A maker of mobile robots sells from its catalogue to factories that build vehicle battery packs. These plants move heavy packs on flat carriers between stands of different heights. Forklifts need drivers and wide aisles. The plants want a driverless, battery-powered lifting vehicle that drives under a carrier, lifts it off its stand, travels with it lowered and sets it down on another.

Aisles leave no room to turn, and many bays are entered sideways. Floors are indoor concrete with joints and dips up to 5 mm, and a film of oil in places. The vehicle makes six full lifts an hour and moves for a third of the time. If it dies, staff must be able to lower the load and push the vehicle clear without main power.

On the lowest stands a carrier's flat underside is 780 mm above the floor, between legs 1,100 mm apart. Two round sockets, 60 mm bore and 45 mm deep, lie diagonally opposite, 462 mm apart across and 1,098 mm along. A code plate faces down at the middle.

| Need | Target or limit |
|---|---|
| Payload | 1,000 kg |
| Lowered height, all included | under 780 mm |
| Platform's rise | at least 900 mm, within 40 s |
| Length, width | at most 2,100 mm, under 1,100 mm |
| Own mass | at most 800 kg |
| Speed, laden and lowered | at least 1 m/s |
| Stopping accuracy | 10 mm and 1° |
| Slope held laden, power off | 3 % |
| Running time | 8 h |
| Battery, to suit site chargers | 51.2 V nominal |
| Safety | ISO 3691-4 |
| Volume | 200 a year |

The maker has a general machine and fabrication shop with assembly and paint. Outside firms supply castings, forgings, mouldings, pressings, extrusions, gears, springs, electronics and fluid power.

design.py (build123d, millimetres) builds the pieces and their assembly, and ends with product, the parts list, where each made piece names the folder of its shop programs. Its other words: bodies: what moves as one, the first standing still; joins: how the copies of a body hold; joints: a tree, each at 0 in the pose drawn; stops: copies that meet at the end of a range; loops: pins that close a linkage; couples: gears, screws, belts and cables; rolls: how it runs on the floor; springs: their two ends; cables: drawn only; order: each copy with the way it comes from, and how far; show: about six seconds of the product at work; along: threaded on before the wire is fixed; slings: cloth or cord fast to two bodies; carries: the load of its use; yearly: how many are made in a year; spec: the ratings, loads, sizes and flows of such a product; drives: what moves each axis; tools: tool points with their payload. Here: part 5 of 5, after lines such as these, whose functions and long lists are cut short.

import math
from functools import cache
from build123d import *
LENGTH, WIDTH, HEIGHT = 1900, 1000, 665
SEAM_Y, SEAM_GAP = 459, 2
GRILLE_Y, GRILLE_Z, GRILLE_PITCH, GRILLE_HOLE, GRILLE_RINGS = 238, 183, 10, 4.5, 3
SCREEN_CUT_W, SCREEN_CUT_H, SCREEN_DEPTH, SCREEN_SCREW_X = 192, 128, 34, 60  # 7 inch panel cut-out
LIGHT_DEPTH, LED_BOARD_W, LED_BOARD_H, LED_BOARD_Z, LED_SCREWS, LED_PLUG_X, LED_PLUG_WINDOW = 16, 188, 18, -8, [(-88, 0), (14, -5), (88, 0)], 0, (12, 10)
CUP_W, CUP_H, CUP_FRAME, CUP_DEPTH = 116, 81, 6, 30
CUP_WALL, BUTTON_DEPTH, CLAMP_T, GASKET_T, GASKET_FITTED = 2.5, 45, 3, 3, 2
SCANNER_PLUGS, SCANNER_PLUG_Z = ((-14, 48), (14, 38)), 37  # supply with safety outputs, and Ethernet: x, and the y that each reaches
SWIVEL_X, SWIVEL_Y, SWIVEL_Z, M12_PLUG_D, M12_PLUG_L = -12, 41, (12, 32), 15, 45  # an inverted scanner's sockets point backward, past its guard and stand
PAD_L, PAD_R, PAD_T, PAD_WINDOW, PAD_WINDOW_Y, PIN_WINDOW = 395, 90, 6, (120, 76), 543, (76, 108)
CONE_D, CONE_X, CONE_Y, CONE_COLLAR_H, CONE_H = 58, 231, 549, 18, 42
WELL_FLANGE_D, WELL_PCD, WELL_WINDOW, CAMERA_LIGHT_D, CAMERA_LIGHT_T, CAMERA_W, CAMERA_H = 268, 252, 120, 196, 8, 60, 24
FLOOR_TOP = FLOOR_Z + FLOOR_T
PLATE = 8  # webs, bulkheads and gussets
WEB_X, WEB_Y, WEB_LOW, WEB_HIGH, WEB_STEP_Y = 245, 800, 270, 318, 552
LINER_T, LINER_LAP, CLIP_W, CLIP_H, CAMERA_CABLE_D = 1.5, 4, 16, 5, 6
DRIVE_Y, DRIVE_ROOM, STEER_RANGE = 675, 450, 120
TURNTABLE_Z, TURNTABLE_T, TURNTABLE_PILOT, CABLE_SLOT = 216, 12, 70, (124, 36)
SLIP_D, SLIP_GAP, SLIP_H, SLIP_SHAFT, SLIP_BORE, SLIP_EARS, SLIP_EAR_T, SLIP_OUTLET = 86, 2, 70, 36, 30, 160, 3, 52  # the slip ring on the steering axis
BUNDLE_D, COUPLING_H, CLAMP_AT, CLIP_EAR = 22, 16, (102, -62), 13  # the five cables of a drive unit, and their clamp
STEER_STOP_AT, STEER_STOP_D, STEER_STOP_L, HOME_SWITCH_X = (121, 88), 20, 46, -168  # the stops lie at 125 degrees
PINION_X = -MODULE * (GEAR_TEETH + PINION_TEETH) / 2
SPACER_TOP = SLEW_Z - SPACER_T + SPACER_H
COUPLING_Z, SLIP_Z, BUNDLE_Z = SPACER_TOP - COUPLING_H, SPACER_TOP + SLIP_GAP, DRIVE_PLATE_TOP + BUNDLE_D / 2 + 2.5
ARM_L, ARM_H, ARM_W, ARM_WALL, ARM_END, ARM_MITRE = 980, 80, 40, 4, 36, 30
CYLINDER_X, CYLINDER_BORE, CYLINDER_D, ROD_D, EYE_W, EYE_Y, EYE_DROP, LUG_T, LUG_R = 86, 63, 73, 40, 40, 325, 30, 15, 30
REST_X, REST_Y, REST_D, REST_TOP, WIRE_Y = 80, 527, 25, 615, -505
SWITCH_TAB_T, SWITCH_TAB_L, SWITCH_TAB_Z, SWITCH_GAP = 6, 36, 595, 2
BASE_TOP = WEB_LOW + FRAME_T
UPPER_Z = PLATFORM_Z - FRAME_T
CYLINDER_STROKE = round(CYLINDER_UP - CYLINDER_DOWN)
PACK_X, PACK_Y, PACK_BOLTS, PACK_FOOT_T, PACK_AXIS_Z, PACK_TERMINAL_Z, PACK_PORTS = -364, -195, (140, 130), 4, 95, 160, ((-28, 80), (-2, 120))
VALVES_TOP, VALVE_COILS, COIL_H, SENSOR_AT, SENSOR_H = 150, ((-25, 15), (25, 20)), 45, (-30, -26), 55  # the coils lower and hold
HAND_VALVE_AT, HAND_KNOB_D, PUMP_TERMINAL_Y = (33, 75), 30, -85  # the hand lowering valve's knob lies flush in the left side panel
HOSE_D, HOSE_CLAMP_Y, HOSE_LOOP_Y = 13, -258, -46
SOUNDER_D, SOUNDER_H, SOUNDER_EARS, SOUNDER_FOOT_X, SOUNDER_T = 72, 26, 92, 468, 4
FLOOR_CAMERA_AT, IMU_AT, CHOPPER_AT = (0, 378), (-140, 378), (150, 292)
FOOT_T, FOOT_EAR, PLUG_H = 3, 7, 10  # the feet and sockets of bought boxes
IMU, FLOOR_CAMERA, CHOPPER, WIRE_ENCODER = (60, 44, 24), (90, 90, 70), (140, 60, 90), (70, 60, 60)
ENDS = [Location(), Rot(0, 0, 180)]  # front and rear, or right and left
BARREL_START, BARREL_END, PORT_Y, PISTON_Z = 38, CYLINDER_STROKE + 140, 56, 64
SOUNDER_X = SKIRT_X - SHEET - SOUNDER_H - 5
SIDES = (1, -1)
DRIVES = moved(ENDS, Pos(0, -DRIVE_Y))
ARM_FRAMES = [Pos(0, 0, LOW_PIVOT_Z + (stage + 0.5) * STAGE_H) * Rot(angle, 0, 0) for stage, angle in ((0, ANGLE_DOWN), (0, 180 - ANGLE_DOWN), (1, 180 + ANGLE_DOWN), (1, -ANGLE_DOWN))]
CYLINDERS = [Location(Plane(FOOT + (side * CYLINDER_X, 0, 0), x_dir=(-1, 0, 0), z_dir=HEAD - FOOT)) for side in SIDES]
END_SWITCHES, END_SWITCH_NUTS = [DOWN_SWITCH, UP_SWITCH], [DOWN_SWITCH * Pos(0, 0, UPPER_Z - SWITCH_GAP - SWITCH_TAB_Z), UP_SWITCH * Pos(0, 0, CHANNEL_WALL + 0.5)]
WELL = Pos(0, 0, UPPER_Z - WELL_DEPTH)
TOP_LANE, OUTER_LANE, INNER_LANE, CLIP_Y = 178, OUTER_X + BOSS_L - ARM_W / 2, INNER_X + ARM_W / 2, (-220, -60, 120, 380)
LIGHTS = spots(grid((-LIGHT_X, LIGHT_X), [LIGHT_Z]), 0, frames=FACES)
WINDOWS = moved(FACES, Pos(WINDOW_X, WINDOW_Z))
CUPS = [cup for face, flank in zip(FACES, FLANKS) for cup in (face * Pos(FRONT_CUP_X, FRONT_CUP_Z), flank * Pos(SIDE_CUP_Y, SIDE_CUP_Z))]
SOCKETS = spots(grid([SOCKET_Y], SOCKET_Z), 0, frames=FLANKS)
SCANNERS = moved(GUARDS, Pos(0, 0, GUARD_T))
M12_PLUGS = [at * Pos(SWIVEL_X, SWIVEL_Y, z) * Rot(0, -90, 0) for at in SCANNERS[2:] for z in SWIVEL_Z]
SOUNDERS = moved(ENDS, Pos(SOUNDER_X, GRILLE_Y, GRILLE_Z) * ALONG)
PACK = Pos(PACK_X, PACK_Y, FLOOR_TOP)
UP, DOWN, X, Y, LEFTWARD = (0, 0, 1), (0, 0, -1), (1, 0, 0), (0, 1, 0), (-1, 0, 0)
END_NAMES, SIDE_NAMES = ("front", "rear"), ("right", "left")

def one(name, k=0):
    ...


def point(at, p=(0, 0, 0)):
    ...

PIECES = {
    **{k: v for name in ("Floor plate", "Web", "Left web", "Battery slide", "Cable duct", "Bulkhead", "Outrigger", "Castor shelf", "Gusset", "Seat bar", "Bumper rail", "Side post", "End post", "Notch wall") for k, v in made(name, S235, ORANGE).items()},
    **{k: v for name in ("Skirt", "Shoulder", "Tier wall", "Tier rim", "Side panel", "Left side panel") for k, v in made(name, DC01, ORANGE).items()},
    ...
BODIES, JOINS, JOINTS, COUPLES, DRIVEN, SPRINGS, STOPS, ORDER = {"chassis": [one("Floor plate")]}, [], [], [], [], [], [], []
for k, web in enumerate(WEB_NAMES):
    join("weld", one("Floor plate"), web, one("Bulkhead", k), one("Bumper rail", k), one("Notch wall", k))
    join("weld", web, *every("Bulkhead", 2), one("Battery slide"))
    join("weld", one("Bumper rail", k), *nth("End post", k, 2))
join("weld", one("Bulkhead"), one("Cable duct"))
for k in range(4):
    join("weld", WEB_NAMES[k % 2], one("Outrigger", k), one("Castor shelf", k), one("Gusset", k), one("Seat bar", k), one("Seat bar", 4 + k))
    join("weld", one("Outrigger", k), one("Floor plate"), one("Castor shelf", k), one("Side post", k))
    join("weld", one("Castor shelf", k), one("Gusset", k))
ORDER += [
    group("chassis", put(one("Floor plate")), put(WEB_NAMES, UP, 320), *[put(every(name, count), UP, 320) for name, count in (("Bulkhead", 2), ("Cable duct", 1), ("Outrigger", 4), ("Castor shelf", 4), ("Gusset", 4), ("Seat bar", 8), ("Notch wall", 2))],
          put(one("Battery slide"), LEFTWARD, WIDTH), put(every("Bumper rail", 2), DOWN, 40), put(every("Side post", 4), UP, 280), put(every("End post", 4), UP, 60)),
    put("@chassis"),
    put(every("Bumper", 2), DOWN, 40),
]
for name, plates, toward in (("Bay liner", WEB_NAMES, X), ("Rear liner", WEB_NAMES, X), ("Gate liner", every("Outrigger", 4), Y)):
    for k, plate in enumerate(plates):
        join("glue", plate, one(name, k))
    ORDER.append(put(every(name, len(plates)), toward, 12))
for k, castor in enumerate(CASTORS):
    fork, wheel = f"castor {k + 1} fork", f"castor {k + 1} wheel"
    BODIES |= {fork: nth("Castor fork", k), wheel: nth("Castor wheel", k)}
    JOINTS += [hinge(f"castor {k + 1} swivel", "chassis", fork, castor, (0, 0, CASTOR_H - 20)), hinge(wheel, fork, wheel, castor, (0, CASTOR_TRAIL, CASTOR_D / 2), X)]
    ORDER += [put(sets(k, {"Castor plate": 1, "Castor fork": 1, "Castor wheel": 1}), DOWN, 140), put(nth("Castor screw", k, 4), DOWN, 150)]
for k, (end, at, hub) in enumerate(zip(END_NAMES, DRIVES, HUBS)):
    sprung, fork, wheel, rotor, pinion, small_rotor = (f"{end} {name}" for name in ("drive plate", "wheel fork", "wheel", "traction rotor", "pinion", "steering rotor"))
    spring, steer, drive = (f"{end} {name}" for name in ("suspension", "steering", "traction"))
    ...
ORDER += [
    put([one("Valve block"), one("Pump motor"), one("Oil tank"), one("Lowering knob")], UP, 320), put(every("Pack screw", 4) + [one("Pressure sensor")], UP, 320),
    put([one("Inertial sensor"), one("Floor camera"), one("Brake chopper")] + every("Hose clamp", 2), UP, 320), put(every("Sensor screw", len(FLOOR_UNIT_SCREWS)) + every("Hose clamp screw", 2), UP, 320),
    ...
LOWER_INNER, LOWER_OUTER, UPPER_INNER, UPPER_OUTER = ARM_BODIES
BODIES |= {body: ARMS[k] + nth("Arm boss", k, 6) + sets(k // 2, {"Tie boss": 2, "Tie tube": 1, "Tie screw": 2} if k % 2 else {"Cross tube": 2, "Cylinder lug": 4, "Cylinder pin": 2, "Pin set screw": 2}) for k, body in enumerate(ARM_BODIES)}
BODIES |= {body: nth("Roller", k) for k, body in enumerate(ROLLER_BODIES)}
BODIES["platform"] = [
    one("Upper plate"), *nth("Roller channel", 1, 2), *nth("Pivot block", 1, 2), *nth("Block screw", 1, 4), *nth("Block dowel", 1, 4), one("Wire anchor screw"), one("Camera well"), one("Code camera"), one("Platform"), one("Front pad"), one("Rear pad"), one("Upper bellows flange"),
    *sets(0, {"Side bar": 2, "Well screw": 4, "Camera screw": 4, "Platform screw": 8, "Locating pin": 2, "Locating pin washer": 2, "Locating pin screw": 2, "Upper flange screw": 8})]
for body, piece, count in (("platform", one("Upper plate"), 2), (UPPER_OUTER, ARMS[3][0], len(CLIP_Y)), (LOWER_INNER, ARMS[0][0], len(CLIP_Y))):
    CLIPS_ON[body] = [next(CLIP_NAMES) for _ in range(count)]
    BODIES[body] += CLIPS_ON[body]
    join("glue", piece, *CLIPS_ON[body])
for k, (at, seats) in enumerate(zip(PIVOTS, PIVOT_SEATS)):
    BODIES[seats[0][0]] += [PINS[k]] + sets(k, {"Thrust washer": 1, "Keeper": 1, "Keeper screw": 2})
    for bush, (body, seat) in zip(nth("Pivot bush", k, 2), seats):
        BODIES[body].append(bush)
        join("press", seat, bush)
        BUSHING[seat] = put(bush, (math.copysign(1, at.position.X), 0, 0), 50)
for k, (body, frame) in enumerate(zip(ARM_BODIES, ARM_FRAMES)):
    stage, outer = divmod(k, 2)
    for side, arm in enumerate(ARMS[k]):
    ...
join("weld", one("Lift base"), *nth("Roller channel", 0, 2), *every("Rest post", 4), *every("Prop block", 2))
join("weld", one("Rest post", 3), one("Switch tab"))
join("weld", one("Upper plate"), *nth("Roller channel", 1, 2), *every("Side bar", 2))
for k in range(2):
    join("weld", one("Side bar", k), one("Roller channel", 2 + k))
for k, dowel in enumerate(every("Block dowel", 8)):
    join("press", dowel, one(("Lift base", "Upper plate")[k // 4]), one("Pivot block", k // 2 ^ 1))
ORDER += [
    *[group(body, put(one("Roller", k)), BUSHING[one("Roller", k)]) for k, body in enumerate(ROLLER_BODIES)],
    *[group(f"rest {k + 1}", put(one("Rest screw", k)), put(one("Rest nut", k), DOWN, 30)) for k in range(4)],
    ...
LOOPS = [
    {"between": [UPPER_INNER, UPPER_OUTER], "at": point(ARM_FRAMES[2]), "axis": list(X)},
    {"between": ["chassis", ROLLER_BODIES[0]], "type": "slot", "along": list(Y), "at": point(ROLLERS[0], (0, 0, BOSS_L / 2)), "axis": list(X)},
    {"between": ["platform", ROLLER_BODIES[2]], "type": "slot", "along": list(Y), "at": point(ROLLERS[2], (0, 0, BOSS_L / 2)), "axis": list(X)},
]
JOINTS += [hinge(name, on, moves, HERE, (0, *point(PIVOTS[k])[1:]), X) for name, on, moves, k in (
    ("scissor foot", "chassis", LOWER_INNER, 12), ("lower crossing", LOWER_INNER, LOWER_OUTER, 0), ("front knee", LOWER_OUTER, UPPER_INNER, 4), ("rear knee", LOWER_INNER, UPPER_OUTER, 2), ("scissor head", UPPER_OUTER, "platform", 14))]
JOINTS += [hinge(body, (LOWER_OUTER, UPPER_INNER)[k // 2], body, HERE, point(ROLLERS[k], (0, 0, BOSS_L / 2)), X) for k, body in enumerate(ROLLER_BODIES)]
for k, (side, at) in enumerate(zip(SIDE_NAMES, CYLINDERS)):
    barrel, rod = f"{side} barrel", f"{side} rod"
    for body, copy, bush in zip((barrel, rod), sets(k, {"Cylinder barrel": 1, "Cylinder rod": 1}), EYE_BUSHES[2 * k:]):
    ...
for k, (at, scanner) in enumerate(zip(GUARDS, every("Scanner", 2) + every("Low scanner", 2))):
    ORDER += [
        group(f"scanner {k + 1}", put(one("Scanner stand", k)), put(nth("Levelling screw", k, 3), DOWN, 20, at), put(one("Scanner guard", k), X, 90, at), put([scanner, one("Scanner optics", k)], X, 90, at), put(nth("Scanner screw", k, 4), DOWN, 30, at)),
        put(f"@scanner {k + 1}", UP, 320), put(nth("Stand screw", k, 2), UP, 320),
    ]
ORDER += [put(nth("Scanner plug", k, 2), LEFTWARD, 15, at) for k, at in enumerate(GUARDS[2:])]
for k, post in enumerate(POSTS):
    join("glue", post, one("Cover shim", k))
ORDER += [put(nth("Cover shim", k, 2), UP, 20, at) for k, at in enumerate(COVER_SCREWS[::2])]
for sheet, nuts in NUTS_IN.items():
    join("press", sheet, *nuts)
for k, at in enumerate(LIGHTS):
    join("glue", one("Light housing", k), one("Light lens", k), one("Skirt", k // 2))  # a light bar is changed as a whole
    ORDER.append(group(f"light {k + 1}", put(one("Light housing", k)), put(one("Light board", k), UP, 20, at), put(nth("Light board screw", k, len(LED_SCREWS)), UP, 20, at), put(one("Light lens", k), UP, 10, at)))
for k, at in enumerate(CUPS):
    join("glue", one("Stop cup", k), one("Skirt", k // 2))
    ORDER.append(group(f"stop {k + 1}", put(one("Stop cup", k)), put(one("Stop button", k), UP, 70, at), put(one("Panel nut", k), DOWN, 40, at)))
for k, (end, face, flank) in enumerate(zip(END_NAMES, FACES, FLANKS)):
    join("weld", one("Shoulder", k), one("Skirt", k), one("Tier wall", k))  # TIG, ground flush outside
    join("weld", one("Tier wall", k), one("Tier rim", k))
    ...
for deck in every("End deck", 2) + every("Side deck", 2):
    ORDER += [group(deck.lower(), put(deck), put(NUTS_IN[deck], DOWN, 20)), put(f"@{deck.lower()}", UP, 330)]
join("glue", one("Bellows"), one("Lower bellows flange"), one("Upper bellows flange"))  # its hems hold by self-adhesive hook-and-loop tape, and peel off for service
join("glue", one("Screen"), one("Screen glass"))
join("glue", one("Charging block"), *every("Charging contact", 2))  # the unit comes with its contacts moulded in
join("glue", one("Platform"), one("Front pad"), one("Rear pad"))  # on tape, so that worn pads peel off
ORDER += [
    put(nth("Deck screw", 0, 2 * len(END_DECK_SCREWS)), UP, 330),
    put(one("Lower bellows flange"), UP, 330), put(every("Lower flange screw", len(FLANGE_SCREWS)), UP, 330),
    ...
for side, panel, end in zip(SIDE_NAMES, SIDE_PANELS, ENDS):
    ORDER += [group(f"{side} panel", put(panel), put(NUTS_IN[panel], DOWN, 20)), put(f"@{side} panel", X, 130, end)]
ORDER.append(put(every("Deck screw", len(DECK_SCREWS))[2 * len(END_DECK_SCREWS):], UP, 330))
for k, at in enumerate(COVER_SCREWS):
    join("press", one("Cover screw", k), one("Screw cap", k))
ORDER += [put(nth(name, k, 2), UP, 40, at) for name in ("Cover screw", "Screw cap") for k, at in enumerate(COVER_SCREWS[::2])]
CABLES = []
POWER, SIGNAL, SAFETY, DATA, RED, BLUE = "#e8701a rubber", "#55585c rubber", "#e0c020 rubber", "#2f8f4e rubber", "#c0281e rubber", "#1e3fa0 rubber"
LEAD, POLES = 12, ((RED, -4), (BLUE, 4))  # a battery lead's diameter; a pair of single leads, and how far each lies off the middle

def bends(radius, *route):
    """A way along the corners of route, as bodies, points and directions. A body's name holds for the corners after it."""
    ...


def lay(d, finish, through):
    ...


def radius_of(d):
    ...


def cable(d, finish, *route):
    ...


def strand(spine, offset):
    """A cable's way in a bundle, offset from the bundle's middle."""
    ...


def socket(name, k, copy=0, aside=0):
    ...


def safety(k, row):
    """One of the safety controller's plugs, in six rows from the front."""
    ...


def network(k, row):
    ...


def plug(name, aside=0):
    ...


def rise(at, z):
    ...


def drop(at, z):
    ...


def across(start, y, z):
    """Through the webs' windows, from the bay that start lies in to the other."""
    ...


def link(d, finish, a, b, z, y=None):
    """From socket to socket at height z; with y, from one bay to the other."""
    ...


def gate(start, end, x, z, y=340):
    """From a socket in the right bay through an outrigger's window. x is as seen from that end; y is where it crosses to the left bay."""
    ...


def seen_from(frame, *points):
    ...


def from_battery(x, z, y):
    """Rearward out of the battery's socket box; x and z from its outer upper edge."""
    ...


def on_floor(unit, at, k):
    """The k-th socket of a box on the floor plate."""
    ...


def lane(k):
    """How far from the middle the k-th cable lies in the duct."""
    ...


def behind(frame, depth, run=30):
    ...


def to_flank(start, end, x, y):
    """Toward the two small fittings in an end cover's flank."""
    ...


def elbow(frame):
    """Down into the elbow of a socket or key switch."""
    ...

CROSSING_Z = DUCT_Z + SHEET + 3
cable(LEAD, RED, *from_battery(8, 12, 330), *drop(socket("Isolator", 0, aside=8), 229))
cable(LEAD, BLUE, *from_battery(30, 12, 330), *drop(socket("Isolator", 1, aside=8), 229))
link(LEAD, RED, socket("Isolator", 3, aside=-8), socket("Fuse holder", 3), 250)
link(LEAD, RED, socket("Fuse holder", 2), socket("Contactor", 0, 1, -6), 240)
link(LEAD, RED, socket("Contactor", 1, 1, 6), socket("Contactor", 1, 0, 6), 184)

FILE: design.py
cable(LEAD, RED, *rise(socket("Contactor", 0, 0, -6), 200), (-WEB_X - 2 * PLATE, 345, 200), (WEB_X + 2 * PLATE, 308, 200), *drop(socket("Bus block", 0, aside=14), 200))
cable(LEAD, BLUE, *rise(socket("Isolator", 2, aside=-8), 202), (-WEB_X - 2 * PLATE, 362, 202), (WEB_X + 2 * PLATE, 324, 202), *drop(socket("Bus block", 1, aside=14), 215))
cable(13, POWER, *rise(socket("Bus block", 0, aside=-14), 196), (WEB_X + PLATE, CHOPPER_AT[1], 196), *drop(on_floor(CHOPPER, CHOPPER_AT, 2), 196))
for finish, off in POLES:
    link(7, finish, socket("Bus block", 2, aside=14 + off), socket("Pump controller", 3, aside=off), 221, 306 + off)
    link(7, finish, socket("Pump controller", (2, 1)[off > 0]), point(PACK, (-10 - 4 * off, PUMP_TERMINAL_Y, PACK_TERMINAL_Z)), 300)
    cable(7, finish, *from_battery(20 + off, 32, 270), *[(x + off, y, z + off) for x, y, z in ((-330, 395, 218), (-325, 500, 222), (-325, 640, 280), (-325, 790, 280))], (-230, 850, 226 + off), (-160, 912, 226 + off), (1 - SCREEN_CUT_W / 2, 912, 226 + off))

# 24 V and CAN
link(4, RED, socket("Fuse holder", 1), socket("Converter", 0), 208, 286)
link(4, POWER, socket("Converter", 3), socket("Brake release unit", 4), 200)
link(6, SAFETY, safety(1, 3), socket("Brake release unit", 0), 232)
link(4, BLUE, socket("Bus block", 1, aside=-14), socket("Converter", 2), 205)
link(6, POWER, socket("Converter", 4), plug("supply"), 210)
link(5, SIGNAL, plug("computer"), socket("Navigation computer", 4, aside=12), 250)
link(6, POWER, plug("safety"), safety(4, 5), 218)
link(5, SIGNAL, plug("drives"), socket("Steering drive", 4, 1, -6), 250)
link(5, SIGNAL, socket("Steering drive", 4, 1, 6), socket("Steering drive", 4, 0, -6), 262)
link(4, SIGNAL, socket("Navigation computer", 4, aside=-12), socket("Steering drive", 4, 0, 6), 240)
link(4, SIGNAL, socket("Traction drive", 4, 1), socket("Pump controller", 4), 224, 318)
cable(4, SIGNAL, *from_battery(32, 40, 240), *drop(socket("Pump controller", 0), 212))
cable(4, SIGNAL, *rise(on_floor(IMU, IMU_AT, 1), 180), (WEB_X, 350, 180), (275, 345, 215), *drop(socket("Traction drive", 0, 1, -6), 215))
cable(4, SIGNAL, *rise(plug("right sounder"), 245), (SOUNDER_X + 12, GRILLE_Y - 50, 250), point(SOUNDERS[0], (0, SOUNDER_D / 2, 12)))
cable(4, SIGNAL, *rise(plug("left sounder"), CROSSING_Z), *across(X, -lane(3), CROSSING_Z), (-440, -lane(3), CROSSING_Z), (-SOUNDER_X - 12, -GRILLE_Y - 50, 250), point(SOUNDERS[1], (0, SOUNDER_D / 2, 12)))

# The power pack's valves and sensor, the contactors and the lift's sensors
for k, (finish, start, at, h) in enumerate(((SIGNAL, plug("valve"), VALVE_COILS[0], COIL_H), (SAFETY, safety(0, 2), VALVE_COILS[1], COIL_H), (SAFETY, safety(0, 1), SENSOR_AT, SENSOR_H))):
    cable(4, finish, *rise(start, CROSSING_Z), *across(X, -lane(k), CROSSING_Z), (-296 - 8 * k, -lane(k), CROSSING_Z), (-304 - 8 * k, -260, 280), *drop(point(PACK, (*at, VALVES_TOP + h)), 280))
for k, (d, unit) in enumerate(((5, socket("Contactor", 0, 0, 9)), (5, socket("Contactor", 1, 1, -9)), (4, socket("Pump controller", 4, aside=-8)))):
    cable(d, SAFETY, *rise(safety(0, 5 - k), 238), (290 - 7 * k, -60, 238), (290 - 7 * k, 285, 238), (290 - 7 * k, 339 - 7 * k, 218), (-WEB_X - 2 * PLATE, 339 - 7 * k, 218), *drop(unit, 218))
cable(4, SAFETY, (WIRE_ENCODER[0] / 2, WIRE_Y + 10, BASE_TOP + 15), (62, WIRE_Y + 10, BASE_TOP + 15), (62, -440, BASE_TOP + 6), (62, -lane(12), BASE_TOP + 6), (62, -lane(12), CROSSING_Z), (WEB_X + 4 * PLATE, -lane(12), CROSSING_Z), *drop(safety(0, 0), 230))
DOWN_TAIL, UP_TAIL = (point(at, (0, 0, 62)) for at in END_SWITCHES)
for k, lead in enumerate(([DOWN_TAIL, (*DOWN_TAIL[:2], BASE_TOP + 6), (30, 345, BASE_TOP + 6)], [UP_TAIL, (20, *UP_TAIL[1:]), (20, 300, BASE_TOP + 6)])):
    cable(4, SAFETY, *lead, (*lead[-1][:2], 172), (WEB_X, 342 - 8 * k, 172), (275 + 6 * k, 310, 186), (275 + 6 * k, 240, 224), (275 + 6 * k, -60, 224), *drop(safety(1, 5 - k), 224))

# Ethernet in the middle bays
link(5, DATA, socket("Navigation computer", 2, aside=12), network(2, 1), 240)
link(5, DATA, safety(3, 5), network(1, 1), 215)
cable(5, DATA, *rise(on_floor(FLOOR_CAMERA, FLOOR_CAMERA_AT, 1), 200), (290, FLOOR_CAMERA_AT[1], 200), (295, 330, 240), *drop(network(0, 2), 240))

for k, (end, at, side) in enumerate(zip(END_NAMES, DRIVES, SIDES)):
    sprung, fork = f"{end} drive plate", f"{end} wheel fork"
    link(13, POWER, socket("Bus block", 3 + k, aside=-14 * side), socket("Traction drive", 2, k), (280, 236)[k])
    link(9, POWER, socket("Bus block", 2 + k, aside=-14 * side), socket("Steering drive", 3, k), (300, 206)[k])
    link(4, SIGNAL, socket("Steering drive", 1, k), socket("Traction drive", 0, k, 6), 208)
    link(7, SAFETY, safety(2, 5 * k), socket("Traction drive", 3, k, 6 * side), 248)
    link(7, SAFETY, safety(2, 1 + 3 * k), socket("Steering drive", 2, k, 6 * side), 258)

    # Five cables lie still on the fork, from the motors to the slip ring's shaft. Five more leave its stator as one bundle, and are clamped on the drive plate;
    # the straight of 130 beyond takes the suspension's travel, at a radius of 400
    def mirror(*points):
        return seen_from(at, *[(side * x, y, z) for x, y, z in points])

    level = BUNDLE_Z
    spine = bends(44, sprung, *mirror((SLIP_OUTLET, 0, level), (CLAMP_AT[0], 0, level), (CLAMP_AT[0], -145, level)),
                  "chassis", *mirror((325, -145, level), (325, 20, level), (325, 140, 222), (325, DRIVE_Y - SEAM_Y + 10, 222)))
    for d, finish, offset, motor_end, unit in (
            (12, POWER, (5, 0), [(140, 0, 154), (140, 0, 186), (5, 0, 222)], socket("Traction drive", 1, k)),
            (6, DATA, (0.8, 8), [(195, 5, 143), (170, 19, 154), (100, 14, 192), (0.8, 8, 222)], socket("Traction drive", 3, k, -6 * side)),
            (5, SAFETY, (1, -8), [(174, -10, 136.5), (174, -14, 176), (1, -8, 222)], socket("Brake release unit", 1 + k)),
            (8, POWER, (-5.5, -3.5), [(PINION_X, 39, 88), (PINION_X, 39, 211), (-5.5, -3.5, 211)], socket("Steering drive", 0, k)),
            (6, DATA, (-5.5, 4.5), [(PINION_X, 41, 50), (PINION_X, 68, 50), (PINION_X, 68, 211), (-5.5, 4.5, 211)], socket("Steering drive", 2, k, -6 * side))):
        cable(d, finish, fork, *seen_from(at, *motor_end, (*offset, SPACER_TOP)))
        middle = strand(spine, Vector(0, -side * offset[0], offset[1]))
        x, y, z = middle[-1][1]
        lay(d, finish, middle + bends(radius_of(d), (x, y, z), (x, y + side * 20, z), *drop(unit, max(z, unit[2] + 4.5 * d)))[1:])
    cable(4, SIGNAL, *gate(socket("Steering drive", 3, k, -8 * side), k, side * 345, 228), *mirror((345, 20, level), (335, -165, level)), sprung, *seen_from(at, (-150, -140, level), (HOME_SWITCH_X, -50, 310), (HOME_SWITCH_X, 0, 310), (HOME_SWITCH_X, 0, TURNTABLE_Z + TURNTABLE_T + SWITCH_GAP + 62)))

    # The fittings of this end. The front's left ones cross in the duct, and the rear's behind the battery.
    def along(start, x, y):
        return gate(start, k, x, CROSSING_Z, y) + seen_from(ENDS[k], (x, -620, 250), (x, -740, 250))

    lights = [plug(f"{end} {name} light") for name in (("left", "right") if k == 0 else ("right", "left"))]
    cable(4, SIGNAL, *along(lights[0], -366, lane(10)), *behind(LIGHTS[2 * k], -LED_BOARD_Z, 70))
    cable(4, SIGNAL, *along(lights[1], 372, 366), *behind(LIGHTS[2 * k + 1], -LED_BOARD_Z, 70))
    cable(4, SAFETY, *along(safety(3, 4 * k), 378, 360), *seen_from(ENDS[k], (290, -815, 245)), *behind(CUPS[2 * k], CUP_DEPTH + BUTTON_DEPTH, 40))
    cable(4, SAFETY, *gate(safety(1, 1 + k), k, -352, CROSSING_Z, lane(11)), *seen_from(CUPS[2 * k + 1], (0, 12, -CUP_DEPTH - 110), (0, 5, -CUP_DEPTH - BUTTON_DEPTH)))
    for n, ((x, y), finish) in enumerate(zip(SCANNER_PLUGS, (SAFETY, DATA))):
        upright, inverted = (safety(4, 3 * k), safety(4, 1 + 3 * k)) if n == 0 else (network(4, 2 * k), network(1, 2 * k))
        cable(5, finish, *along(upright, 406 - 8 * n, 348 + 6 * n), *seen_from(SCANNERS[k], (x, y + 32, SCANNER_PLUG_Z), (x, y, SCANNER_PLUG_Z)))
        cable(5, finish, *along(inverted, -392 + 8 * n, lane(7 + n)), *seen_from(M12_PLUGS[2 * k + n], (-40, 0, M12_PLUG_L + 24 + 14 * n), (0, 0, M12_PLUG_L + 24 + 14 * n), (0, 0, M12_PLUG_L)))
    cable(4, DATA, *along(socket("Navigation computer", 3, aside=-12 * side), -372, lane(9)), *seen_from(ENDS[k], (-290, -820, 240)), *behind(WINDOWS[k], 8, 50))
    cable(4, SAFETY, *rise(safety(3, 2 + k), 210), *[(x, -side * y, z) for x, y, z in ((452, 70, 210), (452, 70, 60), (475, 101, 60))])

# The release switch, the main switch with its reset, and the two service sockets
cable(5, SAFETY, *to_flank(socket("Brake release unit", 3), 0, -400, lane(6)), *elbow(SOCKETS[0]))
for n, (d, finish, start) in enumerate(((5, POWER, socket("Converter", 1)), (4, SAFETY, safety(1, 0)))):
    cable(d, finish, *to_flank(start, 0, -407 - 7 * n, lane(5 - n)), *behind(SOCKETS[1] * Pos(4 - 8 * n, 0), 26, 50 - 7 * n))
for n in range(2):
    cable(5, DATA, *to_flank(network(2 + n, 2), 1, -402 - 8 * n, 0), *elbow(SOCKETS[2 + n]))
cable(5, DATA, *gate(network(3, 0), 0, 388, 230), (388, -620, 258), (388, -740, 258), (200, -880, 235), (160, -912, 235), (SCREEN_CUT_W / 2 - 1, -912, 235))

# The Ethernet switch's 24 V, which it hands on to the screen and the cameras
link(4, POWER, plug("computer", aside=-6), network(2, 0), 202)

# The lift's measuring wire
cable(1, "steel", (-13, WIRE_Y, BASE_TOP + WIRE_ENCODER[2] + PLUG_H), "platform", (0, WIRE_Y, UPPER_Z - 2))
# Each hose lies still as far as its clamp on the floor. From there a loop of 520 rolls in its cylinder's plane, at a radius of 68 or more, and stays 30 behind the duct
# and 60 short of the battery at every height. The loop's bight is given to the chassis
HOSE_Z = FLOOR_TOP + HOSE_D / 2 + 2.5
HOSE_RUNS = ([(-232, PACK_Y + PACK_PORTS[1][0], FLOOR_TOP + PACK_PORTS[1][1]), (-150, -385, 120)], [(-240, PACK_Y + PACK_PORTS[0][0], FLOOR_TOP + PACK_PORTS[0][1]), (-190, -335, HOSE_Z + 10)])
for side, at, (y, z), run in zip(SIDE_NAMES, CYLINDERS, PACK_PORTS[::-1], HOSE_RUNS):
    x, port = at.position.X, seen_from(at, (0, -CYLINDER_D / 2 - 20, PORT_Y), (0, -CYLINDER_D / 2 - 80, PORT_Y))
    loop = bends(68, f"{side} barrel", *port, "chassis", (x, HOSE_LOOP_Y, 205), (x, HOSE_LOOP_Y, HOSE_Z), (x, HOSE_CLAMP_Y, HOSE_Z))
    lay(HOSE_D, "black rubber", loop + bends(52, (x, HOSE_CLAMP_Y, HOSE_Z), (x, run[-1][1], HOSE_Z), *run[::-1], point(PACK, (71, y, z)))[1:])
# The camera's cable hangs free between the clips at head, knee and foot; each loop is given to the bodies beside it
UNDER, TOP, CAMERA_PLUG_Z = -ARM_H / 2 - CLIP_H, UPPER_Z - CLIP_H, -CAMERA_LIGHT_T - CAMERA_H / 2
cable(CAMERA_CABLE_D, DATA, "platform", *seen_from(WELL, (0, -CAMERA_W / 2, CAMERA_PLUG_Z), (0, -70, CAMERA_PLUG_Z), (120, -70, CAMERA_PLUG_Z)), (TOP_LANE, -110, TOP), (TOP_LANE, -390, TOP), (165, -435, 570),
      UPPER_OUTER, *seen_from(ARM_FRAMES[3], (180, -440, UNDER - 20), (OUTER_LANE, -340, UNDER), (OUTER_LANE, 420, UNDER), (OUTER_LANE + 12, 515, UNDER - 22)),
      LOWER_INNER, *seen_from(ARM_FRAMES[0], (INNER_LANE - 8, 515, UNDER - 22), (INNER_LANE, 420, UNDER), (INNER_LANE, -275, UNDER)),
      "chassis", (INNER_LANE, -270, 125), (215, -225, 125), (235, -215, 205), (280, -205, 212), (290, -150, 240), *drop(network(0, 0), 240))

STEERED, LIFTS = [f"{end} steering" for end in END_NAMES], [f"{side} lift" for side in SIDE_NAMES]

product = {
    "name": "Heavy-load lifting mobile robot",
    "yearly": 200,
    "pieces": PIECES,
    "bodies": BODIES,
    "joins": JOINS,
    "joints": JOINTS,
    "stops": STOPS,
    "loops": LOOPS,
    "couples": COUPLES,
    "drives": DRIVEN,
    "springs": SPRINGS,
    "slings": [[one("Bellows"), "chassis", "platform"]],
    "rolls": {"along": [0, -1, 0], "wheels": [[f"{end} traction", one("Tyre", k)] for k, end in enumerate(END_NAMES)] + [[f"castor {k + 1} wheel", one("Castor wheel", k)] for k in range(4)]},
    "tools": [{"on": one("Platform"), "at": [0, 0, HEIGHT], "payload_kg": 1000}],
    "carries": [{"on": [one("Front pad"), one("Rear pad")], "newtons": 9810}],
    "cables": CABLES,
    "order": ORDER,
    "show": [
        {"move": {"roll": 600}, "seconds": 1.5},
        {"move": dict.fromkeys(LIFTS, CYLINDER_STROKE), "seconds": 2},
        {"move": dict.fromkeys(STEERED, 90), "seconds": 0.7},
        {"move": dict.fromkeys(STEERED, 0), "seconds": 0.7},
        {"move": dict.fromkeys(LIFTS, 0), "seconds": 1.6},
        {"move": {"roll": 0}, "seconds": 1.5},
    ],
    "spec": {"size": [LENGTH, WIDTH, HEIGHT - PAD_T + CONE_H], "grams": 650000, "volts": 51.2, "run_hours": 8},
}
